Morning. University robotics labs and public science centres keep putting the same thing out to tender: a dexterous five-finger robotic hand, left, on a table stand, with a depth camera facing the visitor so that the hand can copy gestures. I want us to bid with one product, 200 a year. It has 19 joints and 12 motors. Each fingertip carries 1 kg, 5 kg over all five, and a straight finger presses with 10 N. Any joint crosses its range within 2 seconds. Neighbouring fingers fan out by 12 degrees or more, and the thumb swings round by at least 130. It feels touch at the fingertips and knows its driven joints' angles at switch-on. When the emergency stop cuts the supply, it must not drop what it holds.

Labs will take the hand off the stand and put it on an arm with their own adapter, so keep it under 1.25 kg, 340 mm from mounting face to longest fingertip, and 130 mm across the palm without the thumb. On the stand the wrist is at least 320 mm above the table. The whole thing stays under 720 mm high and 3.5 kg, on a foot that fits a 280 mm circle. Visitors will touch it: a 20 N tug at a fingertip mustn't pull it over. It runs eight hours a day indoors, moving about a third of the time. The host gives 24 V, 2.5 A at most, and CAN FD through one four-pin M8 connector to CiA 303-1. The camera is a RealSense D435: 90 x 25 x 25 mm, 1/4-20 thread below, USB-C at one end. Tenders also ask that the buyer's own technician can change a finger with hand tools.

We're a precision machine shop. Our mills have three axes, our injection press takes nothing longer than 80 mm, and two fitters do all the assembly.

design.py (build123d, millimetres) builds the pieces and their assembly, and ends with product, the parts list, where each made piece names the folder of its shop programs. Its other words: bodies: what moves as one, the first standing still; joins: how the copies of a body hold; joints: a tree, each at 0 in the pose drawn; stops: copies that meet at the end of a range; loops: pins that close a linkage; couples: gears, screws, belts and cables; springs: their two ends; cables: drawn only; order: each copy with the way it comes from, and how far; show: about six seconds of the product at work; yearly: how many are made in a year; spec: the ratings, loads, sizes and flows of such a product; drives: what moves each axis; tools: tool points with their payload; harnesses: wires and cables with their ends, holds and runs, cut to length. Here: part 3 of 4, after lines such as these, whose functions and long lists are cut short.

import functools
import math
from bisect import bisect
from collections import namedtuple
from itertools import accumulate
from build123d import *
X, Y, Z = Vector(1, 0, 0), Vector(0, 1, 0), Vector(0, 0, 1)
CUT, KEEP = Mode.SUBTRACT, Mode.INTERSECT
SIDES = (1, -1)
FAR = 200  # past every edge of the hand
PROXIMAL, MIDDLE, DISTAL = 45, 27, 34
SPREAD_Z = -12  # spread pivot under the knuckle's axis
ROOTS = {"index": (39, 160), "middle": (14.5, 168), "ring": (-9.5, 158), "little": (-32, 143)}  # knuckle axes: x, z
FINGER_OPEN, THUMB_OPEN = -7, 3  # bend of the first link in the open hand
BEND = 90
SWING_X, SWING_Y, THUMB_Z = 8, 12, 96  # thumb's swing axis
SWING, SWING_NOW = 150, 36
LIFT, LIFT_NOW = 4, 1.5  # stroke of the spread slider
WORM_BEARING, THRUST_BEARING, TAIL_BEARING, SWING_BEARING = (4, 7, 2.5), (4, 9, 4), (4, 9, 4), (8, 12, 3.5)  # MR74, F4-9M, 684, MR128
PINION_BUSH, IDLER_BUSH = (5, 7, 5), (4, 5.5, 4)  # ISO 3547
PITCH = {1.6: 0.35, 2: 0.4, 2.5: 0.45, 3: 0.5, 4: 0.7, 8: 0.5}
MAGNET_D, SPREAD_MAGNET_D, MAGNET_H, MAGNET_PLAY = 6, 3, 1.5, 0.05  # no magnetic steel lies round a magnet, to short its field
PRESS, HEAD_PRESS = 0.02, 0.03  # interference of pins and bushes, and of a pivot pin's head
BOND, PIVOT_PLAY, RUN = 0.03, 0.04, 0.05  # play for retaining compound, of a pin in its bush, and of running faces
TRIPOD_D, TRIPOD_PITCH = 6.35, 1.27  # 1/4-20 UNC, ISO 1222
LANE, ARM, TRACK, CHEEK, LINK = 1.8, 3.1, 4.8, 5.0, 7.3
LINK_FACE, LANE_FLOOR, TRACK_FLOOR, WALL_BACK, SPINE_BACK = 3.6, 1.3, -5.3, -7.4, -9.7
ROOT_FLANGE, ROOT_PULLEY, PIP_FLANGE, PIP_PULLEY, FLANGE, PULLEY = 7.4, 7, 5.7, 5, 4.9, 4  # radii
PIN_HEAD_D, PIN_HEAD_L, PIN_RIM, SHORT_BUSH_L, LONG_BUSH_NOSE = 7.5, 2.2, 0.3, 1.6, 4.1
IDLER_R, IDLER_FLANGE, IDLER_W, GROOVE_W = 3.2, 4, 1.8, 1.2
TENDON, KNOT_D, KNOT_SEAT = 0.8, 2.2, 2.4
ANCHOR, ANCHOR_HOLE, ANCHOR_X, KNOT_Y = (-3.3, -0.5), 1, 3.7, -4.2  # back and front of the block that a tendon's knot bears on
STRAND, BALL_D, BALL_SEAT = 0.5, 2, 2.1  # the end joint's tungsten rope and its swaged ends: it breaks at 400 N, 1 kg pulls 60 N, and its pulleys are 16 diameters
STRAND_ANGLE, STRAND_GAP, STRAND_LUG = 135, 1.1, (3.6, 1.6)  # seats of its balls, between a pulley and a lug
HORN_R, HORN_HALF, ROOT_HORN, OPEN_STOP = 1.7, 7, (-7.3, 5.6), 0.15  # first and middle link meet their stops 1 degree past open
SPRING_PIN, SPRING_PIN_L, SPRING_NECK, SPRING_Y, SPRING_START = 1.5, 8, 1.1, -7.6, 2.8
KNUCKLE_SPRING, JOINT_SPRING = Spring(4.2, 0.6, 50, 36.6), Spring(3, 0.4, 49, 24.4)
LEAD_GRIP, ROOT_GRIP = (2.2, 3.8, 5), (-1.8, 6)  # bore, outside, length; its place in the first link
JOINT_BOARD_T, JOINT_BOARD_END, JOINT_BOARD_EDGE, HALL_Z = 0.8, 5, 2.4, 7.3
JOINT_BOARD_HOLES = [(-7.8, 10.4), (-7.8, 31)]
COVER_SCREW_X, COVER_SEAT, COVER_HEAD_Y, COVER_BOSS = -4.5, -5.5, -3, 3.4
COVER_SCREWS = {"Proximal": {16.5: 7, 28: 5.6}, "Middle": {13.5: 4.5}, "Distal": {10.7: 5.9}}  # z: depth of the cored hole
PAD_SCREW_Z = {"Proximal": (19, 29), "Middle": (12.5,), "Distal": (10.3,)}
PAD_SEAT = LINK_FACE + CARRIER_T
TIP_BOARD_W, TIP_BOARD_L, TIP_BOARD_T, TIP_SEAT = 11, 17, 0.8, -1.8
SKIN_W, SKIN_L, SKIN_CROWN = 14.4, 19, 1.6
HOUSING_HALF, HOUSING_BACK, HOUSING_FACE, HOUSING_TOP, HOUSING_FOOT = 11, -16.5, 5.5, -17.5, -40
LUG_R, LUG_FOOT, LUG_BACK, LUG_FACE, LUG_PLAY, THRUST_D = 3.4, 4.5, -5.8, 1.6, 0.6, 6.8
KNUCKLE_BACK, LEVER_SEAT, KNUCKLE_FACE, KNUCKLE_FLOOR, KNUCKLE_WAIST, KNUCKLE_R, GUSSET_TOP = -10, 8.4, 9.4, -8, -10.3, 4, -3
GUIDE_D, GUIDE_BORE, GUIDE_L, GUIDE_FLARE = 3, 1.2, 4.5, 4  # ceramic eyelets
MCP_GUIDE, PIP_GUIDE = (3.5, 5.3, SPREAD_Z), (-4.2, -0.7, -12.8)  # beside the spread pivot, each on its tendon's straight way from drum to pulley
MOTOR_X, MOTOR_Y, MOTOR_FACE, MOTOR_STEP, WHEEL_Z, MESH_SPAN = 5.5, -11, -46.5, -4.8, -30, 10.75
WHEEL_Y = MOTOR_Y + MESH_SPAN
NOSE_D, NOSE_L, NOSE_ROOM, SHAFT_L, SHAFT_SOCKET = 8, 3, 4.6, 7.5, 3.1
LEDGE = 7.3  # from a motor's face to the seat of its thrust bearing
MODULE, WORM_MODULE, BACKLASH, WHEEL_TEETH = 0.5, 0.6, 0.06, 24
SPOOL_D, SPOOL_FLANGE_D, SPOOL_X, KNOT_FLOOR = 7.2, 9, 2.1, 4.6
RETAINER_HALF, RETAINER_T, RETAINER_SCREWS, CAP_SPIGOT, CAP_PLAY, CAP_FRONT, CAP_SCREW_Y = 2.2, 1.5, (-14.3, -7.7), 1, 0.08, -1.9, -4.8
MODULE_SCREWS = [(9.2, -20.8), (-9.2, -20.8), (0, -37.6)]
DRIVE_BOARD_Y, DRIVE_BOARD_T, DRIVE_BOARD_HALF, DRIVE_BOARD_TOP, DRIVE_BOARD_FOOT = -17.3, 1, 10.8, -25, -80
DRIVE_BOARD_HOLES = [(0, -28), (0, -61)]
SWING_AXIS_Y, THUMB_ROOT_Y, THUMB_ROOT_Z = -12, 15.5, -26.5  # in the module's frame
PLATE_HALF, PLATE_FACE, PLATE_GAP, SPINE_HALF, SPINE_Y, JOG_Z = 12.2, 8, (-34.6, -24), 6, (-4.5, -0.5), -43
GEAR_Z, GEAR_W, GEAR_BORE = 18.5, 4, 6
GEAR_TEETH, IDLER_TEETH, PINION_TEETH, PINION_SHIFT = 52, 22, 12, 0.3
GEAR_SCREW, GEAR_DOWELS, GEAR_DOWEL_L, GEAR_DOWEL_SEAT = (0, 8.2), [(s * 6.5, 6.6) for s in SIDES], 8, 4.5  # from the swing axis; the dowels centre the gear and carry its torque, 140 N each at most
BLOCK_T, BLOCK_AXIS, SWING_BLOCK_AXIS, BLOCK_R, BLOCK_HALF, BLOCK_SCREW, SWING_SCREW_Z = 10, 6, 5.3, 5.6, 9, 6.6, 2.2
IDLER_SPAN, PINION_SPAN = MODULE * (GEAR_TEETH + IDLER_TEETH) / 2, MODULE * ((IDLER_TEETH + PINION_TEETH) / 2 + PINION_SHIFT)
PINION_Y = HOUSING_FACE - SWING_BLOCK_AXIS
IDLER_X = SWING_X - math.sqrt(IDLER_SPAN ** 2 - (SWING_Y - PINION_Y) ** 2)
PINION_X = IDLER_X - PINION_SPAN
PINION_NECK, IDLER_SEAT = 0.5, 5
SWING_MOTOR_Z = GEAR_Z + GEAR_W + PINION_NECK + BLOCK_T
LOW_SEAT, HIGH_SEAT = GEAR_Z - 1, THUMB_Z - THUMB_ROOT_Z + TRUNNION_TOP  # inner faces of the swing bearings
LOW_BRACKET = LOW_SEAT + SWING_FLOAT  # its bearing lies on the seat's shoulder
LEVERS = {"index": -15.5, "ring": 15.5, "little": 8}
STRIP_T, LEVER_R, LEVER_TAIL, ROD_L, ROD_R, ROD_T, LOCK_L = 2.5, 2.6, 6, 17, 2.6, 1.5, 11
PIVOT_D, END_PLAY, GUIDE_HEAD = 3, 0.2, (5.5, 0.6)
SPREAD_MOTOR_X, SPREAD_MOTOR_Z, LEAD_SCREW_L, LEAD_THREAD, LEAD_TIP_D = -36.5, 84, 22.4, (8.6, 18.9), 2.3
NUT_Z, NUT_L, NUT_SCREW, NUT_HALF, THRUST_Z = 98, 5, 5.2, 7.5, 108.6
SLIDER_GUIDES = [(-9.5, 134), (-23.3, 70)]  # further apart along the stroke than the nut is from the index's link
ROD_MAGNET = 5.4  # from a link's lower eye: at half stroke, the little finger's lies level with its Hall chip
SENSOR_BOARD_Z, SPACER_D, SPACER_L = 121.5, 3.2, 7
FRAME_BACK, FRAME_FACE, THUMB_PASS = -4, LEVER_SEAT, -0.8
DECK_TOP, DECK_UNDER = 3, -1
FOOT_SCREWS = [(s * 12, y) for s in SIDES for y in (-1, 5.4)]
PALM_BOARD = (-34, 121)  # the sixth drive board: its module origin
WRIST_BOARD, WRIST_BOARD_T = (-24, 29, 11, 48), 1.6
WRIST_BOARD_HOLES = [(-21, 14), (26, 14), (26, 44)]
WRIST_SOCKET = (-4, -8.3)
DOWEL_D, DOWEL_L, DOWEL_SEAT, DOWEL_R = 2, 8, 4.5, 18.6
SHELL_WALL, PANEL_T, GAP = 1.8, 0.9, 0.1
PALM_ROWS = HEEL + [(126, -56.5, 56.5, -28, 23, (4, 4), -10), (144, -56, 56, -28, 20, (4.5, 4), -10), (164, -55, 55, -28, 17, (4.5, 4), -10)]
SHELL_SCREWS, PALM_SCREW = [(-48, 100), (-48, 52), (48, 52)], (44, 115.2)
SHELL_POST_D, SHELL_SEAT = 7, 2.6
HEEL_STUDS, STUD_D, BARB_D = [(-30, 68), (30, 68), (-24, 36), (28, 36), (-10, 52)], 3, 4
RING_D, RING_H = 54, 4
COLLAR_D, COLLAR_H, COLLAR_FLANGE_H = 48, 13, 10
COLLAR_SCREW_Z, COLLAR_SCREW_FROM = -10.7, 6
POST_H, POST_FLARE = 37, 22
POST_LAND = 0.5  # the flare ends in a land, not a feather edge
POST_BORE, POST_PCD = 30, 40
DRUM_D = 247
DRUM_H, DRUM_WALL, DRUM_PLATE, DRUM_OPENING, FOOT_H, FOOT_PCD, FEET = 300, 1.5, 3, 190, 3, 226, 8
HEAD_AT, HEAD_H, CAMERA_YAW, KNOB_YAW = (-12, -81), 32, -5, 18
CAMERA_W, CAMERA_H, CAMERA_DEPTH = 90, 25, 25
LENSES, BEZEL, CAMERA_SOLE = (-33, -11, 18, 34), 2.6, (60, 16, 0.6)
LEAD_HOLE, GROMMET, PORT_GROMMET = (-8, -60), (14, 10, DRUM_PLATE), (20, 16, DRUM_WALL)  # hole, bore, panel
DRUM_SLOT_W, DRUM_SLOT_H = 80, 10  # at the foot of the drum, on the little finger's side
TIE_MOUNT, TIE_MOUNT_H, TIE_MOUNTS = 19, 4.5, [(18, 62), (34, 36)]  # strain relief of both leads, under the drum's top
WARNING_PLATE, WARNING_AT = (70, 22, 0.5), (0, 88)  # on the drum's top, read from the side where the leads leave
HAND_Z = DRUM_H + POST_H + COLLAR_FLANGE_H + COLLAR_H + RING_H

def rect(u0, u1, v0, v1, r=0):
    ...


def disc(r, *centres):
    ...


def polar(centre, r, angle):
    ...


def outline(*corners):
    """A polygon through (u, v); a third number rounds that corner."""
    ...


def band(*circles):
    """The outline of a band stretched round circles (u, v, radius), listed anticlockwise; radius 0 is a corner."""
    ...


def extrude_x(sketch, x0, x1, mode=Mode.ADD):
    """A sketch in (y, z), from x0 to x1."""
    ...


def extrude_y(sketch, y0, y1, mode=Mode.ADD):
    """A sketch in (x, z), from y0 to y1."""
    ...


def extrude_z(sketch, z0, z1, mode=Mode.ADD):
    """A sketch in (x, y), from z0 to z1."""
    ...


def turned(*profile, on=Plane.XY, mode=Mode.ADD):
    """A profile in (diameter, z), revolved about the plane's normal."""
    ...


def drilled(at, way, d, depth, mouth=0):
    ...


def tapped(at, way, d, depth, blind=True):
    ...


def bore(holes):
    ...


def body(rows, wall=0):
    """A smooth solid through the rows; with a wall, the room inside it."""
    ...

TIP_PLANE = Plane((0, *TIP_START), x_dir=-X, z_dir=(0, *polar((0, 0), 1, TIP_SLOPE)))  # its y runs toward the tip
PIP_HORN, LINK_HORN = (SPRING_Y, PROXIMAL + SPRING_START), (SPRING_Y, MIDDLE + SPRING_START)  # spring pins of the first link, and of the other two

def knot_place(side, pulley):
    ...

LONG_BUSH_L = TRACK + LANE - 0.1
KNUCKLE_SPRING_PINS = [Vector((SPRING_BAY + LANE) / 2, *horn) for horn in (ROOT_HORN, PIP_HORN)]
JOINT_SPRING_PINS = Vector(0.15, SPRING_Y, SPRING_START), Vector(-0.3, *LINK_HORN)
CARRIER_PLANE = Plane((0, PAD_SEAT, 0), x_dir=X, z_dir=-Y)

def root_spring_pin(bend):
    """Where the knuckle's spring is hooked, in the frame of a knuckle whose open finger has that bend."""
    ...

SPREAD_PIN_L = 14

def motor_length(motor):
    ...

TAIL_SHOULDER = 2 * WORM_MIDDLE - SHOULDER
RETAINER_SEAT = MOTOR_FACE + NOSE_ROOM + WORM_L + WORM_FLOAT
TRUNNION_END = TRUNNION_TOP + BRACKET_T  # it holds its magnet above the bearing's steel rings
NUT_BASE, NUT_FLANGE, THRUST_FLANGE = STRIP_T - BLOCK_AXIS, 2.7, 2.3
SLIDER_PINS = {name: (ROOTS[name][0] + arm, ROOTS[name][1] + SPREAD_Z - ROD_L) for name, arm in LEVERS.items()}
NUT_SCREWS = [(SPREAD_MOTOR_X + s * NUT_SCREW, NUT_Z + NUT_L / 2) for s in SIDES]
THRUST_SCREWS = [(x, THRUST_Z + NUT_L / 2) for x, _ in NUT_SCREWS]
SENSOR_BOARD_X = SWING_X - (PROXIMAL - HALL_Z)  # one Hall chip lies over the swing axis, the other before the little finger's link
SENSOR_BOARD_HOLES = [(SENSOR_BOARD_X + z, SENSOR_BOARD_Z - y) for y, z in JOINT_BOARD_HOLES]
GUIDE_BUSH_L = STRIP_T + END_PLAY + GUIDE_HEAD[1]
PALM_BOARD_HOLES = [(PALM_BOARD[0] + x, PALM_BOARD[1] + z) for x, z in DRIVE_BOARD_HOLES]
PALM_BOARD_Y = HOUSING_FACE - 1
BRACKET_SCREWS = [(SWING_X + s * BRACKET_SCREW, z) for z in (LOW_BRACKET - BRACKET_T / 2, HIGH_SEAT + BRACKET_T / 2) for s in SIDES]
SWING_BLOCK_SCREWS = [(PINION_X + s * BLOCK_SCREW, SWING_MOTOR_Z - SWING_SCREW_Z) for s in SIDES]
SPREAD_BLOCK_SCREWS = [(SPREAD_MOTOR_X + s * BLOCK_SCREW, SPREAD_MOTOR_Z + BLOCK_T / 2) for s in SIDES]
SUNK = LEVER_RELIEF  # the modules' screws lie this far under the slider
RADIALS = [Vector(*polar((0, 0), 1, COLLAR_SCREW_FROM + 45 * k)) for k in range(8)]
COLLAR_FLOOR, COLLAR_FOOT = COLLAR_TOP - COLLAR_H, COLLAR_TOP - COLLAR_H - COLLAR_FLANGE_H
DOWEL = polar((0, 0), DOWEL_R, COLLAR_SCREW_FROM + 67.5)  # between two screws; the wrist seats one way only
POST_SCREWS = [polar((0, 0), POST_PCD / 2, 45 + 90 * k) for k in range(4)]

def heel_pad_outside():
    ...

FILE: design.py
def heel_stud(x, z):
    """Its barb is pulled through the palm shell's wall."""
    wall = min(max(spot.Y for spot, _ in body(PALM_ROWS, SHELL_WALL).find_intersection_points(Axis((u, 0, v), Y))) for u, v in (polar((x, z), BARB_D / 2, 45 * k) for k in range(8)))
    with BuildPart() as p:
        turned((0, -1.6), (STUD_D - 0.8, -1.6), (BARB_D, -0.3), (BARB_D, 0), (STUD_D - GAP, 0), (STUD_D - GAP, 6), (0, 6), on=Plane((x, round(wall, 1), z), z_dir=Y))
    return p.part


def heel_pad_inside():
    with BuildPart() as p:
        add(body(PALM_ROWS, -0.05))
        add([heel_stud(*at) for at in HEEL_STUDS], mode=CUT)
    return p.part


def make_heel_pad():
    with BuildPart() as p:
        add(heel_pad_outside())
        add(heel_pad_inside(), mode=CUT)
    return p.part


# ---- Stand
POST_FOOT_D = RING_D + 2 * POST_FLARE + 1
POST = [(POST_BORE, POST_H), (RING_D, POST_H), (RING_D, POST_LAND, POST_FLARE), (POST_FOOT_D, POST_LAND), (POST_FOOT_D, 0), (POST_BORE, 0)]
POST_HOLES = [drilled((x, y, POST_H), -Z, 4.5, POST_H) for x, y in POST_SCREWS]


def make_post():
    with BuildPart() as p:
        turned(*POST)
        bore(POST_HOLES)
    return p.part


def make_drum_top():
    with BuildPart() as p:
        extrude_z(disc(DRUM_D / 2), 0, DRUM_PLATE)
        for d, centres in ((POST_BORE, [(0, 0)]), (4.5, POST_SCREWS), (6.6, [HEAD_AT]), (GROMMET[0], [LEAD_HOLE])):
            extrude_z(disc(d / 2, *centres), 0, DRUM_PLATE, CUT)
    return p.part


WALL_H = DRUM_H - FOOT_H - 2 * DRUM_PLATE
PORT_D, PORT_Z, PORT_ANGLE = PORT_GROMMET[0], 268, 70  # the leads leave the drum by it


def make_drum_wall():
    with BuildPart() as p:
        extrude_z(disc(DRUM_D / 2), 0, WALL_H)
        extrude_z(disc(DRUM_D / 2 - DRUM_WALL), 0, WALL_H, CUT)
        half = math.degrees(DRUM_SLOT_W / (DRUM_D - DRUM_WALL))
        extrude_z(outline((0, 0), polar((0, 0), FAR, 180 - half), polar((0, 0), FAR, 180 + half)), 0, DRUM_SLOT_H, CUT)
        bore([drilled((0, 0, PORT_Z), Vector(*polar((0, 0), 1, PORT_ANGLE)), PORT_D, FAR)])
    return p.part


FOOT_HOLES = [tapped((*polar((0, 0), FOOT_PCD / 2, 180 / FEET + 90 * k), DRUM_PLATE), -Z, 4, DRUM_PLATE, blind=False) for k in range(4)]  # to screw it to a table where visitors may touch it


def make_drum_foot():
    with BuildPart() as p:
        extrude_z(disc(DRUM_D / 2), 0, DRUM_PLATE)
        extrude_z(disc(DRUM_OPENING / 2), 0, DRUM_PLATE, CUT)
        bore(FOOT_HOLES)
    return p.part


# ---- Bought parts
HEADS = {"ISO4762": {2: (3.8, 2), 2.5: (4.5, 2.5), 3: (5.5, 3), 4: (7, 4), TRIPOD_D: (9.5, 6.35)}, "ISO7045": {1.6: (3.2, 1.3)}, "TAPPING": {1.4: (2.7, 1.15), 1.6: (3, 1.3)}}


def make_screw(standard, d, length):
    tip = [(0, -length), (0.76 * d, -length), (d, 0.12 * d - length)]
    with BuildPart() as p:
        if standard == "ISO10642":
            top = 0
            turned(*tip, (d, -0.62 * d), (2.24 * d, 0), (0, 0))
        else:
            head, top = HEADS[standard][d]
            edge = 0.1 * d if standard == "ISO4762" else 0.35 * d
            turned(*tip, (d, 0), (head, 0), (head, top - edge), (head - 2 * edge, top), (0, top))
        if standard in ("ISO4762", "ISO10642"):
            extrude_z(outline(*[polar((0, 0), 0.42 * d, 60 * k) for k in range(6)]), top - 0.5 * d, top, CUT)
        else:
            for a, b in ((0.5, 0.12), (0.12, 0.5)):
                extrude_z(rect(-a * d, a * d, -b * d, b * d), top - 0.45 * d, top, CUT)
    return p.part


def make_wrapped_bush(inside, outside, length):
    """Sold oversize: it takes its size from its seat."""
    d = outside + PRESS
    with BuildPart() as p:
        turned((inside + 0.3, 0), (d - 0.36, 0), (d, 0.5), (d, length - 0.5), (d - 0.36, length), (inside + 0.3, length), (inside, length - 0.15), (inside, 0.15))
    return p.part


def make_tendon_eyelet():
    """Its bore flares like a trumpet to both ends: the tendon bends over it at ten times its own diameter."""
    with BuildPart() as p:
        extrude_z(disc((GUIDE_D - BOND) / 2), -GUIDE_L / 2, GUIDE_L / 2)
        revolve(Plane.XZ * (rect(0, GUIDE_D / 2, -GUIDE_L / 2, GUIDE_L / 2) - disc(GUIDE_FLARE, (GUIDE_BORE / 2 + GUIDE_FLARE, 0))), Axis.Z, mode=CUT)
    return p.part


def make_tendon_ball():
    with BuildPart() as p:
        Sphere(BALL_D / 2)
        extrude_z(disc(STRAND / 2), -BALL_D, BALL_D, CUT)
    return p.part


def make_tendon_knot():
    """A stopper knot, with the tendon's end fused behind it."""
    with BuildPart() as p:
        Sphere(KNOT_D / 2)
        extrude_z(disc(TENDON / 2), -KNOT_D, KNOT_D, CUT)
    return p.part


def make_pin(d, length):
    with BuildPart() as p:
        turned((0, 0), (d - 0.3, 0), (d, 0.2), (d, length - 0.2), (d - 0.3, length), (0, length))
    return p.part


def make_anchor_pin(length):
    """A grooved pin with a neck for a spring's loop."""
    with BuildPart() as p:
        add(make_pin(SPRING_PIN + PRESS, length))
        add(make_sleeve(SPRING_NECK, 2 * SPRING_PIN, length / 2 - 1.2, length / 2 + 0.4), mode=CUT)
    return p.part


def make_sleeve(inside, outside, z0, z1):
    with BuildPart() as p:
        turned((inside, z0), (outside, z0), (outside, z1), (inside, z1))
    return p.part


def make_inner_ring(bearing):
    return make_sleeve(bearing[0], bearing[0] + 1, 0, bearing[2])


def make_outer_ring(bearing):
    return make_sleeve(bearing[0] + 1.1, bearing[1], 0, bearing[2])


def make_shaft_washer():
    """Of a thrust ball bearing, with its balls and cage."""
    return make_sleeve(THRUST_BEARING[0], THRUST_BEARING[1] - 0.2, THRUST_BEARING[2] / 3 + 0.02, THRUST_BEARING[2])


def make_housing_washer():
    return make_sleeve(THRUST_BEARING[0] + 0.2, THRUST_BEARING[1], 0, THRUST_BEARING[2] / 3)


def make_gear_motor(motor):
    d, head, can, end = motor.d, -motor.head, -motor.head - motor.can, -motor_length(motor)
    with BuildPart() as p:
        turned((0, end), (d - 0.4, end), (d - 0.4, can), (d, can), (d, head - 0.4), (d - 0.6, head - 0.2), (d, head), (d, 0), (NOSE_D, 0), (NOSE_D, NOSE_L), (motor.shaft + 0.1, NOSE_L), (motor.shaft + 0.1, 0), (0, 0))
    return p.part


def make_motor_shaft(motor):
    with BuildPart() as p:
        turned((0, 0.1), (motor.shaft - BOND, 0.1), (motor.shaft - BOND, SHAFT_L - 0.2), (motor.shaft - 0.3, SHAFT_L), (0, SHAFT_L))
        for side in SIDES:
            extrude_z(rect(-FAR, FAR, side * (motor.flats - BOND) / 2, side * FAR), NOSE_ROOM - 0.6, SHAFT_L, CUT)
    return p.part


def make_wrist_socket():
    """M8 panel socket, IEC 61076-2-104, screwed into the wrist's deck from below."""
    with BuildPart() as p:
        turned((0, 4.5), (8, 4.5), (8, 0), (9.6, 0), (9.6, -2.5), (8, -2.5), (8, -9), (5.6, -9), (5.6, -3), (0, -3))
    return p.part


def make_grommet(hole, inside, panel):
    with BuildPart() as p:
        turned((inside, -1.5), (hole + 4, -1.5), (hole + 4, 0), (hole, 0), (hole, panel), (hole + 4, panel), (hole + 3, panel + 1.2), (inside, panel + 1.2))
    return p.part


def make_tie_mount():
    with BuildPart() as p:
        extrude_z(rect(-TIE_MOUNT / 2, TIE_MOUNT / 2, -TIE_MOUNT / 2, TIE_MOUNT / 2, 1.5), 0, 1.8)
        extrude_z(rect(-4, 4, -3, 3), 1.8, TIE_MOUNT_H)
        extrude_y(rect(-2, 2, 1.8, TIE_MOUNT_H - 1), -FAR, FAR, CUT)
    return p.part


def make_warning_plate():
    """Its print says to screw the stand to the table before visitors may touch it."""
    length, width, thickness = WARNING_PLATE
    with BuildPart() as p:
        extrude_z(rect(-length / 2, length / 2, -width / 2, width / 2, 2), 0, thickness)
    return p.part


def make_rubber_foot():
    with BuildPart() as p:
        extrude_z(disc(10), -FOOT_H, 0)
    return p.part


def camera_outline(less):
    reach = (CAMERA_W - CAMERA_H) / 2
    return band((reach, 0, CAMERA_H / 2 - less), (-reach, 0, CAMERA_H / 2 - less))


USB_Y, PLUG_OFFSET, PLUG_L = 7, 3.7, 25
CAMERA_SEAT = -CAMERA_H / 2 - CAMERA_SOLE[2]


def make_camera_body():
    front, (length, width, _) = -CAMERA_DEPTH / 2, CAMERA_SOLE
    with BuildPart() as p:
        extrude_y(camera_outline(0), front, -front)
        fillet(p.faces().sort_by(Axis.Y)[0].edges() + p.faces().sort_by(Axis.Y)[-1].edges(), 2)
        extrude_y(camera_outline(BEZEL), front, front + 1.5, CUT)
        extrude_y(camera_outline(-1) - camera_outline(0.3), front + 2.4, front + 2.7, CUT)  # seam behind the bezel
        for k in range(20):  # vents
            extrude_z(rect(3.2 * k - 31.2, 3.2 * k - 29.6, 1, 6), CAMERA_H / 2 - 1, CAMERA_H, CUT)
        extrude_x(rect(USB_Y - 1.3, USB_Y + 1.3, -4.2, 4.2, 1.2), -CAMERA_W / 2, 6.5 - CAMERA_W / 2, CUT)  # USB-C
        extrude_z(rect(-length / 2, length / 2, -width / 2, width / 2, 2), CAMERA_SEAT, -CAMERA_H / 2)
        bore([drilled((0, 0, CAMERA_SEAT), Z, TRIPOD_D, 7)])
    return p.part


def make_camera_glass():
    front = -CAMERA_DEPTH / 2
    with BuildPart() as p:
        extrude_y(camera_outline(BEZEL), front + 0.2, front + 1.5)
        extrude_y(band((LENSES[1] + 1.5, 0, 7), (LENSES[1] - 3.5, 0, 7)), front, front + 0.6, CUT)  # the projector's window
        extrude_y(disc(5.4, (LENSES[1], 0)), front + 0.2, front + 0.6)  # and the ring round its lens
        extrude_y(disc(3.8, *[(x, 0) for x in LENSES]), front, front + 1.5, CUT)
    return p.part


def make_camera_lens():
    with BuildPart() as p:
        turned((0, 0), (7.6, 0), (7.6, 1.1), (6.4, 1.1), (3.4, 0.4), (3, 0.4), (0, 0.9))
    return p.part

def make_camera_plug():
    """Angled USB-C plug; its origin is the socket's mouth."""
    with BuildPart() as p:
        extrude_x(rect(-1.3 - PRESS, 1.3 + PRESS, -4.2, 4.2, 1.2), -1, 6.4)
        grip = rect(-7.2, -0.2, -4.5, 4.5, 2.5)
        extrude_z(grip, 4 - PLUG_L, 6)
        fillet(p.faces().sort_by(Axis.Z)[-1].edges(), 1.5)
        extrude(Plane.XY.offset(4 - PLUG_L) * grip, -4, taper=14)  # it narrows to its lead
    return p.part


def make_ball_head():
    knob = Plane((0, 0, 16), x_dir=Y, z_dir=X)
    with BuildPart() as p:
        turned((0, 7), (TRIPOD_D, 7), (TRIPOD_D, 0), (17.6, 0), (17.6, 19.5, 1.5), (12, 20.5), (7, 22.5), (7, 26.5), (24, 26.5, 0.8), (24, 31, 0.8), (17, 31), (17, HEAD_H),
               (TRIPOD_D, HEAD_H), (TRIPOD_D, HEAD_H + 5), (0, HEAD_H + 5))
        extrude_y(band((0, 15, 3.8), (0, 20, 3.8)), -FAR, -5.5, CUT)  # the notch that the stem tilts into
        extrude_z(disc(0.6, *[polar((0, 0), 12.2, 10 * k) for k in range(36)]), 26.5, 31, CUT)  # knurl of the locking disc
        with Locations((0, 0, 16)):
            Sphere(7)
        turned((0, 7.5), (5, 7.5), (5, 10.5), (12.5, 13.5), (12.5, 22.5), (11, 23.5), (0, 23.5), on=knob)
        extrude(knob.offset(13) * disc(0.8, *[polar((0, 0), 6.5, 30 * k + 15) for k in range(12)]), 11, mode=CUT)
        for k in range(5):  # the knurl's cross grooves
            turned((11.7, 15 + 1.5 * k), (13, 14.4 + 1.5 * k), (13, 15.6 + 1.5 * k), on=knob, mode=CUT)
    return p.part


# ---- Where each copy sits, what holds it, and when it goes in
PLACES, BODIES = {}, {"palm": []}
JOINS, JOINTS, COUPLES, LOOPS, STOPS, DRIVES, SPRINGS, TENDONS, TOOLS, ORDER = ([] for _ in range(10))
WORLD, HAND = Location(), Pos(0, 0, HAND_Z)

# Coreless 15 V motors of 11 mN m/A: 2.2 mN m rated (the swing's 3), 5 for seconds at the bridge's current limit, 13000 rpm at most.
# Their heads pass 81% (25:1), or are limited to 0.3 and 0.45 N m (160:1). The spread's push is limited to 240 N.
MOTOR_TORQUE, MOTOR_SPEED, HEAD_RATIO, SLOW_RATIO, SLOW_TORQUE, SPREAD_LIMIT = (0.0022, 0.005), 13000 * 6, 25, 160, (0.3, 0.45), 240
HEAD_TORQUE = [t * HEAD_RATIO * 0.81 for t in MOTOR_TORQUE]
# Worms, gears, lead screw, slider and all bronze bushes run in lithium grease with MoS2, at a friction of 0.1 or less.
WORM_SHARE, SPUR_SHARE, LEAD_SHARE = 0.44, 0.94, 0.24
# What axle, eyelet, idler and pivots pass. The middle joint's tendon pulls the knuckle open with two thirds of its torque; that leaves 12 N at a straight fingertip.
MCP_SHARE, PIP_SHARE = 0.9, 0.85
SPOOL_R = (SPOOL_D + TENDON) / 2


def at(frame, origin, z_dir=Z, x_dir=None):
    return frame * Plane(origin, x_dir=x_dir, z_dir=z_dir).location


def point(frame, *p):
    return [round(v, 4) for v in (frame * Pos(*p)).position]


def way(frame, v):
    return [round(c, 6) for c in (frame * Pos(Vector(v).normalized())).position - frame.position]


def put(piece, on, place):
    PLACES.setdefault(piece, []).append(place)
    BODIES.setdefault(on, []).append(f"{piece}-{len(PLACES[piece])}")
    return BODIES[on][-1]


def step(copies, frame=None, source=None, travel=30):
    copies = [copies] if isinstance(copies, str) else list(copies)
    return {"put": copies, "from": way(frame, source), "travel": travel} if frame else {"put": copies}


def group(name, steps):
    ORDER.append({"group": name, "steps": steps})
    return "@" + name


def fit(steps, piece, on, frame, origin, source, x_dir=None, join=None, travel=30):
    """Puts in a copy whose own z points the way it comes from."""
    copy = put(piece, on, at(frame, origin, source, x_dir))
    steps.append(step(copy, frame, source, travel))
    if join:
        JOINS.append([copy, *join])
    return copy


def tie(on, place):
    """A tendon's bare end is threaded, and knotted where it lies."""
    return {"put": [put("Tendon knot", on, place)], "in_place": "tied"}


def screws(steps, piece, on, frame, origins, source):
    steps.append(step([put(piece, on, at(frame, o, source)) for o in origins], frame, source, float(piece.split("x")[-1]) + 6))
    return steps[-1]["put"]


def bearing(steps, kind, frame, origin, source, inner_on, outer_on, bonded_in=None):
    """Its outer ring slides in its seat, unless it is bonded in."""
    place = at(frame, origin, source)
    inner, outer = put(f"{kind} bearing inner ring", inner_on, place), put(f"{kind} bearing outer ring", outer_on, place)
    if bonded_in:
        JOINS.append([outer, bonded_in, "glue"])
    steps.append(step([inner, outer], frame, source, 12))
    return inner


def spindle(piece, on, fixed, place, x_dir=X):
    """A worm or the lead screw, over a motor's face, with the bearings of that end: their inner rings are bonded on."""
    shaft = put(piece, on, at(place, (0, 0, NOSE_ROOM), Z, x_dir))
    washers = [put(f"Thrust bearing {washer} washer", holder, place * Pos(0, 0, LEDGE)) for washer, holder in (("shaft", on), ("housing", fixed))]
    steps = [step(shaft), step(washers, place, -Z, 12)]
    JOINS.extend([[washers[0], shaft, "glue"], [bearing(steps, "Worm", place, (0, 0, NOSE_ROOM + WORM_BEARING[2]), -Z, on, fixed), shaft, "glue"]])
    return shaft, steps


def hinge(name, on, moves, frame, origin, axis, limits=None):
    JOINTS.append({"name": name, "type": "hinge", "on": on, "moves": moves, "at": point(frame, *origin), "axis": way(frame, axis), **({"range": limits} if limits else {})})


def gear_motor(steps, name, on, place, kind="Gear motor", turn=0):
    """Two flats on its shaft carry the torque. They slide in a worm or lead screw, which stays in place when the motor comes out."""
    motor = [put(kind, on, place), put(kind + " shaft", name, place * Rot(0, 0, turn))]
    hinge(name, on, name, place, (0, 0, 0), Z)
    steps.append(step(motor, place, -Z, SHAFT_L + 2))
    return motor


def drive(joint, motor, torques, speed, **more):
    DRIVES.append({"joint": joint, "by": motor, "rated": round(torques[0], 2), "peak": round(torques[1], 2), "speed": round(speed), **more})


def wrap(on, frame, centre, r, angles, lanes):
    """A tendon's way round a pulley, from one angle and lane to the other; angles run from +y toward +z."""
    count, turn = math.ceil(abs(angles[1] - angles[0]) / 60), math.copysign(90, angles[1] - angles[0])
    spots = [(angles[0] + (angles[1] - angles[0]) * k / max(count, 1), lanes[0] + (lanes[1] - lanes[0]) * k / max(count, 1)) for k in range(count + 1)]
    return [[on, point(frame, x, *polar(centre, r, a)), way(frame, (0, *polar((0, 0), 1, a + turn)))] for a, x in spots]


def touch(on, frame, r, angle, lane):
    """A tendon's point on a pulley about the frame's x; on a negative radius it runs the other way round."""
    return [[on, point(frame, lane, *polar((0, 0), abs(r), angle)), way(frame, (0, *polar((0, 0), 1, angle + math.copysign(90, r))))]]


def tendon(*legs, d=TENDON, finish="grey cord"):
    TENDONS.append({"d": d, "finish": finish, "through": [spot for leg in legs for spot in leg]})


def leaves(a, b):
    """The angle at which a tendon leaves one circle (y, z, radius) for the next. It goes round a positive radius from +y toward +z; on a negative one, add 180 degrees."""
    return math.degrees(math.atan2(b[1] - a[1], b[0] - a[0]) - math.acos((a[2] - b[2]) / math.dist(a[:2], b[:2])))


def spread(name, lift):
    """A finger's lean toward the thumb at that lift of the slider."""
    arm = LEVERS.get(name)
    if not arm:
        return 0
    reach = math.hypot(arm, ROD_L - lift)
    rise = math.acos((arm ** 2 + reach ** 2 - ROD_L ** 2) / (2 * abs(arm) * reach)) - math.atan2(ROD_L - lift, abs(arm))
    return -math.copysign(math.degrees(rise), arm)


Digit = namedtuple("Digit", "module root lid grips frames boards motors last_pin group")


def digit(name):
    """One module: housing, two worm drives and their board, knuckle, three links, springs, sensors, covers and pads."""
    thumb = name == "thumb"
    if thumb:
        base = carrier = "thumb cradle"
        module = HAND * Pos(SWING_X, SWING_Y, THUMB_Z) * Rot(0, 0, SWING_NOW - 90) * Pos(0, -SWING_AXIS_Y, -THUMB_ROOT_Z)
        root, bent = at(module, (0, THUMB_ROOT_Y, THUMB_ROOT_Z), Y, -X), THUMB_OPEN
        hinge("thumb swing", "palm", base, HAND, (SWING_X, SWING_Y, THUMB_Z), Z, [-SWING_NOW, SWING - SWING_NOW])
    else:
        base, carrier = "palm", f"{name} knuckle" if name in LEVERS else "palm"
        module, lean = HAND * Pos(ROOTS[name][0], 0, ROOTS[name][1]), spread(name, LIFT_NOW)
        root, bent = module * Pos(0, 0, SPREAD_Z) * Rot(0, lean, 0) * Pos(0, 0, -SPREAD_Z), FINGER_OPEN
        if name in LEVERS:
            hinge(f"{name} spread", base, carrier, module, (0, 0, SPREAD_Z), math.copysign(1, lean) * Y, [round(0.005 - abs(lean), 2), round(abs(spread(name, LIFT) - lean) - 0.005, 2)])
    first = root * Rot(-bent, 0, 0)
    second, third = first * Pos(0, 0, PROXIMAL), first * Pos(0, 0, PROXIMAL + MIDDLE)
    one, two, three = (f"{name} {link}" for link in ("proximal", "medial", "distal"))
    mcp, pip, dip = (f"{name} {joint}" for joint in ("MCP", "PIP", "DIP"))
    hinge(mcp, carrier, one, first, (0, 0, 0), -X, [0, BEND])
    if thumb:  # nothing locks it: it bends at any swing, but meets the palm after 65 degrees as drawn, and is free for all 90 once it is swung forward
        JOINTS[-1]["after"] = {"thumb swing": 90 - SWING_NOW}
    hinge(pip, one, two, second, (0, 0, 0), -X, [0, BEND])
    hinge(dip, two, three, third, (0, 0, 0), -X, [0, BEND])
    housing = put("Thumb housing" if thumb else "Finger housing", base, module)
    knuckle = put("Thumb cradle", base, module) if thumb else put("Knuckle", carrier, root)
    proximal, middle, distal = put("Proximal link", one, first), put("Middle link", two, second), put("Distal link", three, third)

    # the links, the first and the end one each with its bushes and spring pin
    link_steps = {copy: [step(copy)] for copy in (proximal, middle, distal)}
    for piece, on, copy, frame, x, source in [("Joint bush", one, proximal, first, LANE, X), ("Short bush", one, proximal, first, SHORT_BUSH_L - ARM, -X),
                                              ("Long bush", one, proximal, second, TRACK - LONG_BUSH_L, X), ("Short bush", one, proximal, second, -CHEEK, -X),
                                              ("Joint bush", three, distal, third, LANE, X), ("Joint bush", three, distal, third, -LANE, -X)]:
        fit(link_steps[copy], piece, on, frame, (x, 0, 0), source, join=(copy, "press"), travel=12)
    for on, copy, frame, origin in [(one, proximal, first, (0.4 - SPRING_PIN_L / 2, *PIP_HORN)), (three, distal, third, (-SPRING_PIN_L / 2, *LINK_HORN))]:
        fit(link_steps[copy], "Spring anchor pin", on, frame, origin, X, join=(copy, "press"))
    tip = third * TIP_PLANE.location
    tip_board = fit(link_steps[distal], "Tip board", three, tip, (0, 0, TIP_SEAT), Z, X, join=(distal, "glue"))

    # the two worm drives
    steps, motors, knots, drum_axis = [step(housing)], [], {}, (WHEEL_Y, WHEEL_Z)
    drums = [step(put("Drum guard", base, module * Pos(0, *drum_axis)))]
    for joint, side, arm, share, knot in ((mcp, 1, ROOT_PULLEY, MCP_SHARE, -120 if thumb else -90), (pip, -1, PIP_PULLEY, PIP_SHARE, -210 if thumb else -120)):
        side, rotor, drum = -side if thumb else side, f"{joint} worm", f"{joint} drum"
        place = module * Pos(side * MOTOR_X, MOTOR_Y, MOTOR_FACE)
        worm, cartridge = spindle("Worm", rotor, base, place, Y)
        JOINS.append([bearing(cartridge, "Tail", place, (0, 0, NOSE_ROOM + TAIL_SHOULDER), Z, rotor, base), worm, "glue"])
        steps.append(step(group(rotor, cartridge), place, Z, 36))
        motors.append(gear_motor(steps, rotor, base, place, turn=90))
        on_axle = at(module, (0, *drum_axis), side * X, (0, *polar((0, 0), 1, knot)))
        wheel = put("Drum wheel", drum, on_axle)
        strung, knots[joint] = [step(wheel), tie(drum, on_axle * Pos(SPOOL_D / 2, 0, KNOT_FLOOR + KNOT_D / 2))], (knot, side)
        drums.append(step(group(drum, strung), on_axle, Z, 10))
        hinge(drum, base, drum, module, (0, *drum_axis), -X)
        ratio = (arm + TENDON / 2) / SPOOL_R
        COUPLES.append({"follows": drum, "drive": joint, "ratio": ratio, "cable": True})
        COUPLES.append({"follows": rotor, "drive": drum, "ratio": -WHEEL_TEETH, "between": [worm, wheel]})
        # A couple has one driver, but the PIP's drum also pays out 0.9 degrees for each of the MCP, and the two drums turn 1 degree, opposite ways, for each of the spread
        past = {"with": mcp} if joint == pip else {"with": "spread"} if name in LEVERS else {}
        drive(joint, motors[-1], [t * WHEEL_TEETH * WORM_SHARE * share * ratio for t in HEAD_TORQUE], MOTOR_SPEED / HEAD_RATIO / WHEEL_TEETH / ratio, **past)
    COUPLES.append({"follows": dip, "drive": pip, "ratio": 1, "cable": True})
    if thumb:
        lid = fit(steps, "Thumb cap", base, module, (0, 0, 0), Z, X)
        screws(steps, "Countersunk screw M2x6", base, module, [(0, CAP_SCREW_Y, HOUSING_TOP)], Z)
    else:
        lid = fit(steps, "Worm retainer", base, module, (0, 0, RETAINER_SEAT), Z, X)
        screws(steps, "Screw M1.6x4", base, module, [(0, y, RETAINER_SEAT + RETAINER_T) for y in RETAINER_SCREWS], Z)
    steps.append(step(group(f"{name} drums", drums), module, Y))
    fit(steps, "Wheel axle", base, module, (-HOUSING_HALF, WHEEL_Y, WHEEL_Z), X, join=(housing, "press"))
    steps.append(step(put("Motor saddle", base, module * Pos(0, 0, DRIVE_BOARD_HOLES[1][1])), module, -Z, 35))
    drive_board = fit(steps, "Drive board", base, module, (0, DRIVE_BOARD_Y, 0), -Y, X)
    screws(steps, "Screw M1.6x4", base, module, [(0, DRIVE_BOARD_Y - DRIVE_BOARD_T, DRIVE_BOARD_HOLES[0][1])], -Y)
    screws(steps, "Tapping screw 1.4x4", base, module, [(0, DRIVE_BOARD_Y - DRIVE_BOARD_T, DRIVE_BOARD_HOLES[1][1])], -Y)

    # knuckle and links
    if thumb:
        steps.append(step(knuckle, module, Y))
        screws(steps, "Countersunk screw M2x8", base, module, [(x, PLATE_FACE, z) for x, z in MODULE_SCREWS], Y)
    else:
        for y, source in ((LUG_FACE, Y), (LUG_BACK, -Y)):
            fit(steps, "Spread bush", base, module, (0, y, SPREAD_Z), source, join=(housing, "press"), travel=12)
        fit(steps, "Tendon eyelet", base, module, PIP_GUIDE, Z, join=(housing, "glue"))
        lined = [step(knuckle)]
        fit(lined, "Tendon eyelet", carrier, root, MCP_GUIDE, -Z, join=(knuckle, "glue"))
        steps.append(step(group(f"{name} lined knuckle", lined), root, Z))
        pin = fit(steps, "Spread pin", carrier, root, (0, KNUCKLE_BACK + SPREAD_PIN_L + 0.2, SPREAD_Z), -Y, join=(knuckle, "press"))
    for on, link, frame, pin_on, cheek in ((one, proximal, first, carrier, knuckle), (two, middle, second, two, middle), (three, distal, third, two, middle)):
        if link != middle:  # the balls of the crossed strand; the middle link's cheek shuts them in
            seat_angle = STRAND_ANGLE if link == distal else -STRAND_ANGLE
            pulley = third if link == distal else second
            place = at(pulley, (TRACK - BALL_SEAT / 2, *polar((0, 0), PULLEY + STRAND_GAP / 2, seat_angle)), (0, *polar((0, 0), 1, seat_angle + 90)))
            link_steps[link].append(step(put("Tendon ball", on, place), first, X, 8))
        steps.append(step(group(on, link_steps[link]), first, Z))
        if link == proximal:
            steps.append(step(put("Tendon idler", carrier, at(first, (-ARM - RUN, 0, 0), -X)), first, Y))
        pin = fit(steps, "Pivot pin", pin_on, frame, (0, 0, 0), X, join=(cheek, "press"), travel=20)
        if link != distal:
            fit(steps, "Angle magnet", pin_on, frame, (LINK - MAGNET_H, 0, 0), X, join=(pin, "glue"), travel=10)
    for on, frame, side, pulley in ((one, first, 1, ROOT_PULLEY), (two, second, -1, PIP_PULLEY)):  # through eyelet and anchor block
        steps.append(tie(on, at(frame, knot_place(side, pulley), Y)))
    joint_board = fit(steps, "Joint board", one, first, (TRACK, 0, 0), X, Y)  # its leads are plugged in before it goes on
    screws(steps, "Screw M1.6x3", one, first, [(TRACK + JOINT_BOARD_T, *h) for h in JOINT_BOARD_HOLES], X)
    grips = []  # slit sleeves: they go round the leads, and are pressed into the lane
    for on, link, place in ((one, proximal, first * Pos(0, *ROOT_GRIP)), (two, middle, second * Pos(0, LANE_FLOOR - LANE, MIDDLE / 2))):
        steps.append(step(grip := put("Lead grip", on, place), place, -Y, 15))
        JOINS.append([grip, link, "glue"])
        grips.append({"by": grip, "at": point(place, 0, 0, 0), "along": way(place, Z), "after": grip})
    fit(steps, "Knuckle anchor pin", carrier, root, (-HORN_HALF, *root_spring_pin(bent)), X, join=(knuckle, "press"))
    fit(steps, "Knuckle anchor pin", two, second, (-HORN_HALF, *LINK_HORN), X, join=(middle, "press"))
    strong, light = ("Knuckle spring", KNUCKLE_SPRING, KNUCKLE_SPRING_PINS), ("Joint spring", JOINT_SPRING, JOINT_SPRING_PINS)
    for (piece, spring, (low, high)), frame, lower, upper in ((strong, first, carrier, one), (light, second, one, two), (light, third, two, three)):
        hook = (high - low).normalized() * (SPRING_NECK + spring.wire) / 2
        copy = put(piece, upper, at(frame, low - hook, hook, X.cross(hook)))
        SPRINGS.append({"copy": copy, "from": [lower, point(frame, *(low - hook))], "to": [upper, point(frame, *(high + hook))]})
        steps.append(step(copy, frame, -Y, 10))

    # The tendons. Each is knotted behind its drum and behind its link's anchor block. Its motor reels it taut, and takes up its creep by the joint's angle sensor.
    big, idle, mid = (r + TENDON / 2 for r in (ROOT_PULLEY, IDLER_R, PIP_PULLEY))

    def lead(joint, r, lane, holder, frame, eyelet):
        """From a drum, by a finger's eyelet, to the circle of that radius on the knuckle's axis."""
        (knot, side), spool, throat = knots[joint], (*drum_axis, SPOOL_R), (*eyelet[1:], 0)
        away, x = leaves(spool, (THUMB_ROOT_Y, THUMB_ROOT_Z, -r) if thumb else throat), side * SPOOL_X
        meets = (-90 - away if thumb else leaves(throat, (0, 0, r))) + 180 * (r < 0)
        start = [[f"{joint} drum", point(module, side * along, *polar(drum_axis, SPOOL_D / 2, knot)), way(module, -side * X)] for along in (KNOT_FLOOR + KNOT_D, SPOOL_X + GROOVE_W)]
        guide = [] if thumb else [[holder, point(frame, *eyelet), way(frame, (0, *polar((0, 0), 1, away + 90)))]]
        round_pulley = touch(carrier, root, r, meets, lane) + (touch(carrier, root, r, -15, lane) if thumb and r > 0 else [])
        return start + wrap(f"{joint} drum", module, drum_axis, SPOOL_R, (knot + 20, away - 10), (x, x)) + wrap(base, module, drum_axis, SPOOL_R, (away, away), (x, x)) + guide + round_pulley

    def anchored(on, frame, side, pulley):
        x, y, z = knot_place(side, pulley)
        return [[on, point(frame, x, along, z), way(frame, -Y)] for along in (ANCHOR[1], y - KNOT_D / 2)]

    track = -ARM - RUN - IDLER_W / 2
    tendon(lead(mcp, big, ANCHOR_X, carrier, root, MCP_GUIDE), touch(one, first, big, 80, ANCHOR_X), anchored(one, first, 1, ROOT_PULLEY))
    # The middle joint's passes behind the knuckle's axis: the harder it pulls, the tauter it holds the knuckle's tendon.
    rise = leaves((0, 0, -idle), (0, PROXIMAL, mid))
    tendon(lead(pip, -idle, track, base, module, PIP_GUIDE), touch(one, first, -idle, rise + 180, track), touch(one, second, mid, rise, track), touch(two, second, mid, 82, -ANCHOR_X),
           anchored(two, second, -1, PIP_PULLEY))
    # A crossed strand bends the end joint with the middle joint. The end joint's spring keeps it taut, so there is neither play nor preload: 0.1 mm in its length only leans the tip by 1.3 degrees.
    small, lane = PULLEY + STRAND / 2, TRACK - BALL_SEAT / 2
    cross = -leaves((0, 0, -small), (0, MIDDLE, small))
    tendon(touch(one, second, -small, -STRAND_ANGLE, lane), touch(two, second, -small, 180 - cross, lane), touch(two, third, small, -cross, lane),
           wrap(three, third, (0, 0), small, (STRAND_ANGLE - 55, STRAND_ANGLE), (lane, lane)), d=STRAND, finish="steel")

    # covers and pads
    for link, on, frame in (("Proximal", one, first), ("Distal", three, third), ("Middle", two, second)):
        steps.append(step(put(f"{link} cover", on, frame), frame, -Y))
        screws(steps, "Tapping screw 1.6x6", on, frame, [(COVER_SCREW_X, COVER_HEAD_Y, z) for z in COVER_SCREWS[link]], Y)
        plate, pad = put(f"{link} carrier", on, frame * CARRIER_PLANE.location), put(f"{link} pad", on, frame)
        JOINS.append([pad, plate, "overmould"])
        steps.append(step(group(f"{on} pad", [step(plate), step(pad, frame, Y)]), frame, Y))
        screws(steps, "Screw M1.6x3", on, frame, [(0, PAD_SEAT, z) for z in PAD_SCREW_Z[link]], Y)
    skin = put("Tip skin", three, tip)
    sensor = [step(skin), step(electrode := put("Tip electrode", three, tip * Pos(0, 0, TIP_SEAT + TIP_BOARD_T)), tip, -Z)]
    JOINS.extend([[electrode, skin, "glue"], [skin, tip_board, "glue"]])  # with silicone adhesive
    steps.append(step(group(f"{name} fingertip", sensor), tip, Z))
    TOOLS.append({"on": skin, "at": point(tip, 0, SKIN_L / 2, SKIN_CROWN), "payload_kg": 1})  # 5 kg on five digits
    return Digit(module, root, lid, grips, (first, second, third), (drive_board, joint_board, tip_board), [m[0] for m in motors], pin, group(f"{name} module", steps))


DIGITS = {name: digit(name) for name in (*ROOTS, "thumb")}


def meshing(phase, teeth, toward, other):
    """The turn of a gear that meshes with one at that phase."""
    return toward + 180 + 180 / other + (toward - phase) * teeth / other


def thumb_swing(steps):
    thumb, cradle, phase = DIGITS["thumb"], "thumb cradle", SWING_NOW - 90
    axis, unit = HAND * Pos(SWING_X, SWING_Y, 0), [step(thumb.group)]
    under = axis * Pos(0, 0, GEAR_Z) * Rot(0, 0, phase)
    wheel = put("Swing gear", cradle, under)
    for spot in GEAR_DOWELS:
        fit(unit, "Gear dowel", cradle, under, (*spot, GEAR_W + GEAR_DOWEL_SEAT), -Z, join=("Thumb cradle-1", "press"))
    unit.append(step(wheel, HAND, -Z))
    screws(unit, "Countersunk screw M3x8", cradle, under, [(*GEAR_SCREW, 0)], -Z)
    fit(unit, "Angle magnet", cradle, thumb.module, (0, SWING_AXIS_Y, TRUNNION_END - MAGNET_H), Z, join=(thumb.lid, "glue"))
    for z, face, side, journal in ((LOW_SEAT, LOW_BRACKET, -1, wheel), (HIGH_SEAT, HIGH_SEAT, 1, thumb.lid)):
        bracket = put("Swing bracket", "palm", at(axis, (0, 0, face), side * Z, side * X))
        JOINS.append([bearing(unit, "Swing", axis, (0, 0, z), side * Z, cradle, "palm", bracket if side < 0 else None), journal, "glue"])
        unit.append(step(bracket, axis, side * Z))

    block_at = at(HAND, (PINION_X, PINION_Y, SWING_MOTOR_Z), -Z, X)
    block = put("Swing block", "palm", block_at)
    idler_phase = meshing(phase, GEAR_TEETH, math.degrees(math.atan2(PINION_Y - SWING_Y, IDLER_X - SWING_X)), IDLER_TEETH)
    pinion_phase, train = meshing(idler_phase, IDLER_TEETH, 180, PINION_TEETH), [step(block)]
    fit(train, "Pinion bush", "palm", block_at, (0, 0, BLOCK_T - PINION_BUSH[2]), Z, join=(block, "press"))
    motor = gear_motor(train, "swing pinion", "palm", block_at, "Swing motor", -pinion_phase)
    pinion = fit(train, "Swing pinion", "swing pinion", block_at * Rot(0, 0, -pinion_phase), (0, 0, NOSE_ROOM), Z, X, join=(motor[1], "glue"))  # retaining compound keeps it on the flats
    idler_at = block_at * Pos(PINION_SPAN, 0, BLOCK_T + PINION_NECK) * Rot(0, 0, -idler_phase)
    idler = put("Swing idler", "swing idler", idler_at)
    lined = [step(idler)]
    fit(lined, "Idler bush", "swing idler", idler_at, (0, 0, 0), Z, join=(idler, "press"))
    train.append(step(group("swing idler", lined), block_at, Z))
    fit(train, "Idler pin", "palm", block_at, (PINION_SPAN, 0, BLOCK_T - IDLER_SEAT), Z, join=(block, "press"))
    steps.append(step(group("swing drive", train), HAND, -Y))
    screws(steps, "Countersunk screw M2x6", "palm", HAND, [(x, FRAME_FACE, z) for x, z in SWING_BLOCK_SCREWS], Y)
    steps.append({"put": [group("thumb in its bearings", unit)], "path": [[1.3, 1.2, 0], [0, 50, 0]]})
    screws(steps, "Screw M2.5x8", "palm", HAND, [(x, SWING_Y, z) for x, z in BRACKET_SCREWS], Y)
    hinge("swing idler", "palm", "swing idler", HAND, (IDLER_X, PINION_Y, GEAR_Z), Z)
    COUPLES.append({"follows": "swing idler", "drive": "thumb swing", "ratio": -GEAR_TEETH / IDLER_TEETH, "between": [idler, wheel]})
    COUPLES.append({"follows": "swing pinion", "drive": "swing idler", "ratio": IDLER_TEETH / PINION_TEETH, "between": [pinion, idler]})
    drive("thumb swing", motor, [t * GEAR_TEETH / PINION_TEETH * SPUR_SHARE for t in SLOW_TORQUE], MOTOR_SPEED / SLOW_RATIO * PINION_TEETH / GEAR_TEETH, brake=True)
    return motor[0]


def spread_drive(steps):
    block_at = HAND * Pos(SPREAD_MOTOR_X, FRAME_FACE + BLOCK_AXIS, SPREAD_MOTOR_Z)
    unit = [step(put("Spread block", "palm", block_at))]
    screw, cartridge = spindle("Lead screw", "spread screw", "palm", block_at)
    unit.append(step(group("spread screw", cartridge), HAND, Z))
    motor = gear_motor(unit, "spread screw", "palm", block_at)
    steps.append(step(group("spread drive", unit), HAND, Y))
    screws(steps, "Countersunk screw M2x6", "palm", HAND, [(x, HOUSING_FACE, z) for x, z in SPREAD_BLOCK_SCREWS], -Y)
    return motor, screw


def spread_linkage(steps, motor, screw):
    lifted, top = HAND * Pos(0, 0, LIFT_NOW), FRAME_FACE + STRIP_T
    slider = put("Spread slider", "spread slider", at(lifted, (0, top, 0), -Y, X))
    steps.append({"put": [slider], "path": [[9.3, 0, 2], [0, 30, 0]]})  # its foot slides in under the lead screw
    guides = [fit(steps, "Guide bush", "palm", HAND, (x, FRAME_FACE, z), Y, travel=8) for x, z in SLIDER_GUIDES]
    screws(steps, "Screw M2x6", "palm", HAND, [(x, FRAME_FACE + GUIDE_BUSH_L, z) for x, z in SLIDER_GUIDES], Y)
    nut = fit(steps, "Lead nut", "spread slider", lifted, (SPREAD_MOTOR_X, FRAME_FACE + BLOCK_AXIS, NUT_Z), Z, X, travel=12)
    screws(steps, "Screw M2x5", "spread slider", lifted, [(x, top + NUT_FLANGE, z) for x, z in NUT_SCREWS], Y)
    thrust = put("Thrust block", "palm", HAND * Pos(SPREAD_MOTOR_X, FRAME_FACE + BLOCK_AXIS, THRUST_Z))
    steps.append({"put": [thrust], "path": [[0, 0, 2.45], [0, 20, 0]]})
    screws(steps, "Screw M2x5", "palm", HAND, [(x, FRAME_FACE + THRUST_FLANGE, z) for x, z in THRUST_SCREWS], Y)
    JOINTS.append({"name": "spread", "type": "slide", "on": "palm", "moves": "spread slider", "at": point(HAND, SLIDER_GUIDES[0][0], top, SLIDER_GUIDES[0][1]), "axis": [0, 0, 1], "range": [-LIFT_NOW, LIFT - LIFT_NOW]})
    STOPS.extend({"joint": "spread", "at": end, "between": [slider, guides[0]]} for end in JOINTS[-1]["range"])
    COUPLES.append({"follows": "spread screw", "drive": "spread", "ratio": -360 / PITCH[3], "between": [screw, nut]})
    drive("spread", motor, [min(t * 2000 * math.pi / PITCH[3] * LEAD_SHARE, SPREAD_LIMIT) for t in HEAD_TORQUE], MOTOR_SPEED / HEAD_RATIO / 360 * PITCH[3])
    for name in ROOTS:
        root, arm = DIGITS[name].root, LEVERS.get(name)
        on = f"{name} knuckle" if arm else "palm"
        piece = "Lock plate" if not arm else "Short lever" if name == "little" else "Long lever"
        steps.append(step(put(piece, on, at(root, (0, top, SPREAD_Z), -Y, math.copysign(1, arm or 1) * X)), HAND, Y))
        screws(steps, "Screw M2x5", on, root, [(0, top, SPREAD_Z), *([] if arm else [(0, top, SPREAD_Z - LOCK_L)])], Y)
        if arm:
            low, high = point(lifted, SLIDER_PINS[name][0], top, SLIDER_PINS[name][1]), point(root, arm, top, SPREAD_Z)
            place = at(WORLD, Vector(low) + Y * END_PLAY / 2, Y, Vector(high) - Vector(low))
            rod = put("Spread link", f"{name} spread link", place)
            if name == "little":
                unit = [step(rod)]
                fit(unit, "Spread magnet", f"{name} spread link", place, (ROD_MAGNET, 0, 0), Z, X, join=(rod, "glue"), travel=10)
                rod = group("link with its magnet", unit)
            steps.append(step(rod, WORLD, Y))
            for holder, spot in (("spread slider", low), (on, high)):
                fit(steps, "Link bush", holder, WORLD, spot, Y, travel=8)
                screws(steps, "Screw M2x4", holder, WORLD, [Vector(spot) + Y * (ROD_T + END_PLAY)], Y)
            hinge(f"{name} spread link", "spread slider", f"{name} spread link", WORLD, low, Y)
            LOOPS.append({"between": [f"{name} spread link", on], "at": high, "axis": [0, 1, 0]})


def hand():
    steps = [step(put("Palm frame", "palm", HAND))]
    spread_motor, lead_screw = spread_drive(steps)
    palm_board = fit(steps, "Drive board", "palm", HAND, (PALM_BOARD[0], PALM_BOARD_Y, PALM_BOARD[1]), -Y, X)
    screws(steps, "Screw M1.6x4", "palm", HAND, [(x, PALM_BOARD_Y - DRIVE_BOARD_T, z) for x, z in PALM_BOARD_HOLES], -Y)
    swing_motor = thumb_swing(steps)
    for name, (x, z) in ROOTS.items():
        steps.append(step(DIGITS[name].group, HAND, -Y, 50))
        screws(steps, "Countersunk screw M2x8", "palm", HAND, [(x + u, FRAME_FACE - SUNK, z + v) for u, v in MODULE_SCREWS], Y)
    spread_linkage(steps, spread_motor, lead_screw)
    steps.append(step([put("Board spacer", "palm", at(HAND, (x, FRAME_FACE, z), Y)) for x, z in SENSOR_BOARD_HOLES], HAND, Y))
    face = FRAME_FACE + SPACER_L + JOINT_BOARD_T
    sensor_board = put("Joint board", "palm", at(HAND, (SENSOR_BOARD_X, face, SENSOR_BOARD_Z), -Y, -Z))
    steps.append(step(sensor_board, HAND, Y))
    screws(steps, "Screw M1.6x10", "palm", HAND, [(x, face, z) for x, z in SENSOR_BOARD_HOLES], Y)
    steps.append(step([put("Board spacer", "palm", at(HAND, (x, FRAME_BACK, z), -Y)) for x, z in WRIST_BOARD_HOLES], HAND, -Y))
    fit(steps, "Wrist board", "palm", HAND, (0, FRAME_BACK - SPACER_L, 0), -Y, X)
    screws(steps, "Screw M1.6x12", "palm", HAND, [(x, FRAME_BACK - SPACER_L - WRIST_BOARD_T, z) for x, z in WRIST_BOARD_HOLES], -Y)
    steps.append(step(put("Wrist base", "palm", HAND), HAND, -Z))
    screws(steps, "Screw M3x10", "palm", HAND, [(x, y, DECK_UNDER) for x, y in FOOT_SCREWS], -Z)
    steps.append(step(put("Wrist socket", "palm", HAND * Pos(*WRIST_SOCKET, DECK_UNDER)), HAND, -Z))

    back, panel, palm, pad = (put(piece, "palm", HAND) for piece in ("Back shell", "Back panel", "Palm shell", "Heel pad"))
    JOINS.extend([[panel, back, "glue"], [pad, palm, "snap"]])
    lid = [step(back), step(panel, HAND, -Y)]
    for x, z in SHELL_SCREWS:
        fit(lid, "Insert", "palm", HAND, (x, FRAME_BACK, z), Y, join=(back, "press"))  # set with heat
    steps.append(step(group("back", lid), HAND, -Y, 50))
    steps.append(step(group("palm", [step(palm), step(pad, HAND, Y, 40)]), HAND, Y, 130))
    screws(steps, "Screw M2.5x20", "palm", HAND, [(x, FRAME_FACE + SHELL_SEAT, z) for x, z in SHELL_SCREWS], Y)
    screws(steps, "Screw M2.5x8", "palm", HAND, [(PALM_SCREW[0], FRAME_FACE + SHELL_SEAT, PALM_SCREW[1])], Y)
    steps.append(step(put("Red ring", "palm", HAND * Pos(0, 0, -RING_H)), HAND, -Z))
    return group("hand", steps), palm_board, sensor_board, [swing_motor, spread_motor[0]]


CAMERA = Pos(*HEAD_AT, DRUM_H + HEAD_H - CAMERA_SEAT) * Rot(0, 0, CAMERA_YAW)


def port(out, up):
    """A point before the drum's cable port."""
    return [*polar((0, 0), DRUM_D / 2 + out, PORT_ANGLE), FOOT_H + DRUM_PLATE + PORT_Z + up]

def stand(whole_hand):
    under = DRUM_H - DRUM_PLATE
    case, glass = put("Camera body", "palm", CAMERA), put("Camera glass", "palm", CAMERA)
    lenses = [put("Camera lens", "palm", at(CAMERA, (x, 1.5 - CAMERA_DEPTH / 2, 0), -Y)) for x in LENSES]
    foot = put("Drum foot", "palm", Pos(0, 0, FOOT_H))
    steps = [step(foot)]
    wall = fit(steps, "Drum wall", "palm", WORLD, (0, 0, FOOT_H + DRUM_PLATE), Z, X, join=(foot, "weld"))
    top = fit(steps, "Drum top", "palm", WORLD, (0, 0, under), Z, X, join=(wall, "weld"))
    feet = [put("Rubber foot", "palm", Pos(*polar((0, 0), FOOT_PCD / 2, 360 * k / FEET), FOOT_H)) for k in range(FEET)]
    JOINS.extend([pad, foot, "glue"] for pad in feet)
    steps.append(step(feet, WORLD, -Z))
    fit(steps, "Grommet", "palm", WORLD, (*LEAD_HOLE, under), Z, join=(top, "snap"))
    outward = Vector(*polar((0, 0), 1, PORT_ANGLE))
    fit(steps, "Port grommet", "palm", WORLD, port(-DRUM_WALL - 0.25, 0), outward, join=(wall, "snap"))
    for spot in TIE_MOUNTS:
        fit(steps, "Tie mount", "palm", WORLD, (*spot, under), -Z, outward, join=(top, "glue"))
    fit(steps, "Warning plate", "palm", WORLD, (*WARNING_AT, DRUM_H), Z, -X, join=(top, "glue"))
    fit(steps, "Post", "palm", WORLD, (0, 0, DRUM_H), Z, X)
    collar = fit(steps, "Wrist collar", "palm", HAND, (0, 0, 0), Z, X)
    fit(steps, "Wrist dowel", "palm", HAND, (*DOWEL, COLLAR_FLOOR - DOWEL_SEAT), Z, join=(collar, "press"))
    screws(steps, "Screw M4x45", "palm", WORLD, [(x, y, under) for x, y in POST_SCREWS], -Z)
    steps.append(step(whole_hand, WORLD, Z))
    for r in RADIALS:
        screws(steps, "Screw M4x8", "palm", HAND, [r * COLLAR_D / 2 + Z * COLLAR_SCREW_Z], r)
    fit(steps, "Ball head", "palm", Pos(*HEAD_AT, DRUM_H) * Rot(0, 0, KNOB_YAW), (0, 0, 0), Z, X)
    fit(steps, "Tripod screw", "palm", WORLD, (*HEAD_AT, under), -Z)
    steps.append(step([case, glass, *lenses], WORLD, Z, 12))
    plug = put("Camera plug", "palm", CAMERA * Pos(-CAMERA_W / 2, USB_Y, 0))
    JOINS.append([plug, case, "press"])  # held by the socket's spring latches
    steps.append(step(plug, CAMERA, -X))
    ORDER.extend(steps)


WHOLE_HAND, PALM_NODE, PALM_SENSOR, PALM_MOTORS = hand()
stand(WHOLE_HAND)


# ---- Wiring
PLUG_Y = DRIVE_BOARD_Y - DRIVE_BOARD_T - 1.5  # middle of the drive board's sockets
COLOURS, M8_COLOURS, M8_POWER = ["red", "black", "yellow", "green", "blue", "white"], ["brown", "white", "blue", "black"], (1, 3)
MOTOR_AMPS, NODE_AMPS, HAND_AMPS, BRAKE_AMPS = 0.45, 0.95, 2.2, 0.08  # at the current limits


def socket(board, ref):
    return {"board": board, "ref": ref}


def led(frame, *points):
    return [point(frame, *p) for p in points]


def harness(name, after, start, end, via, nets, size, amps, cover=None, power=(1, 2), colours=COLOURS, **holds):
    wires = [[net, f"a.{pin}", f"b.{pin}", f"{size} {colour}", amps if pin in power else 0.02] for pin, (net, colour) in enumerate(zip(nets, colours), 1)]
    run = {"via": ["a", *via, "b"], **({"cover": cover} if cover else {})}
    HARNESSES.append({"name": name, "after": after, "ends": {"a": start, "b": end}, "holds": holds, "runs": [run], "wires": wires})
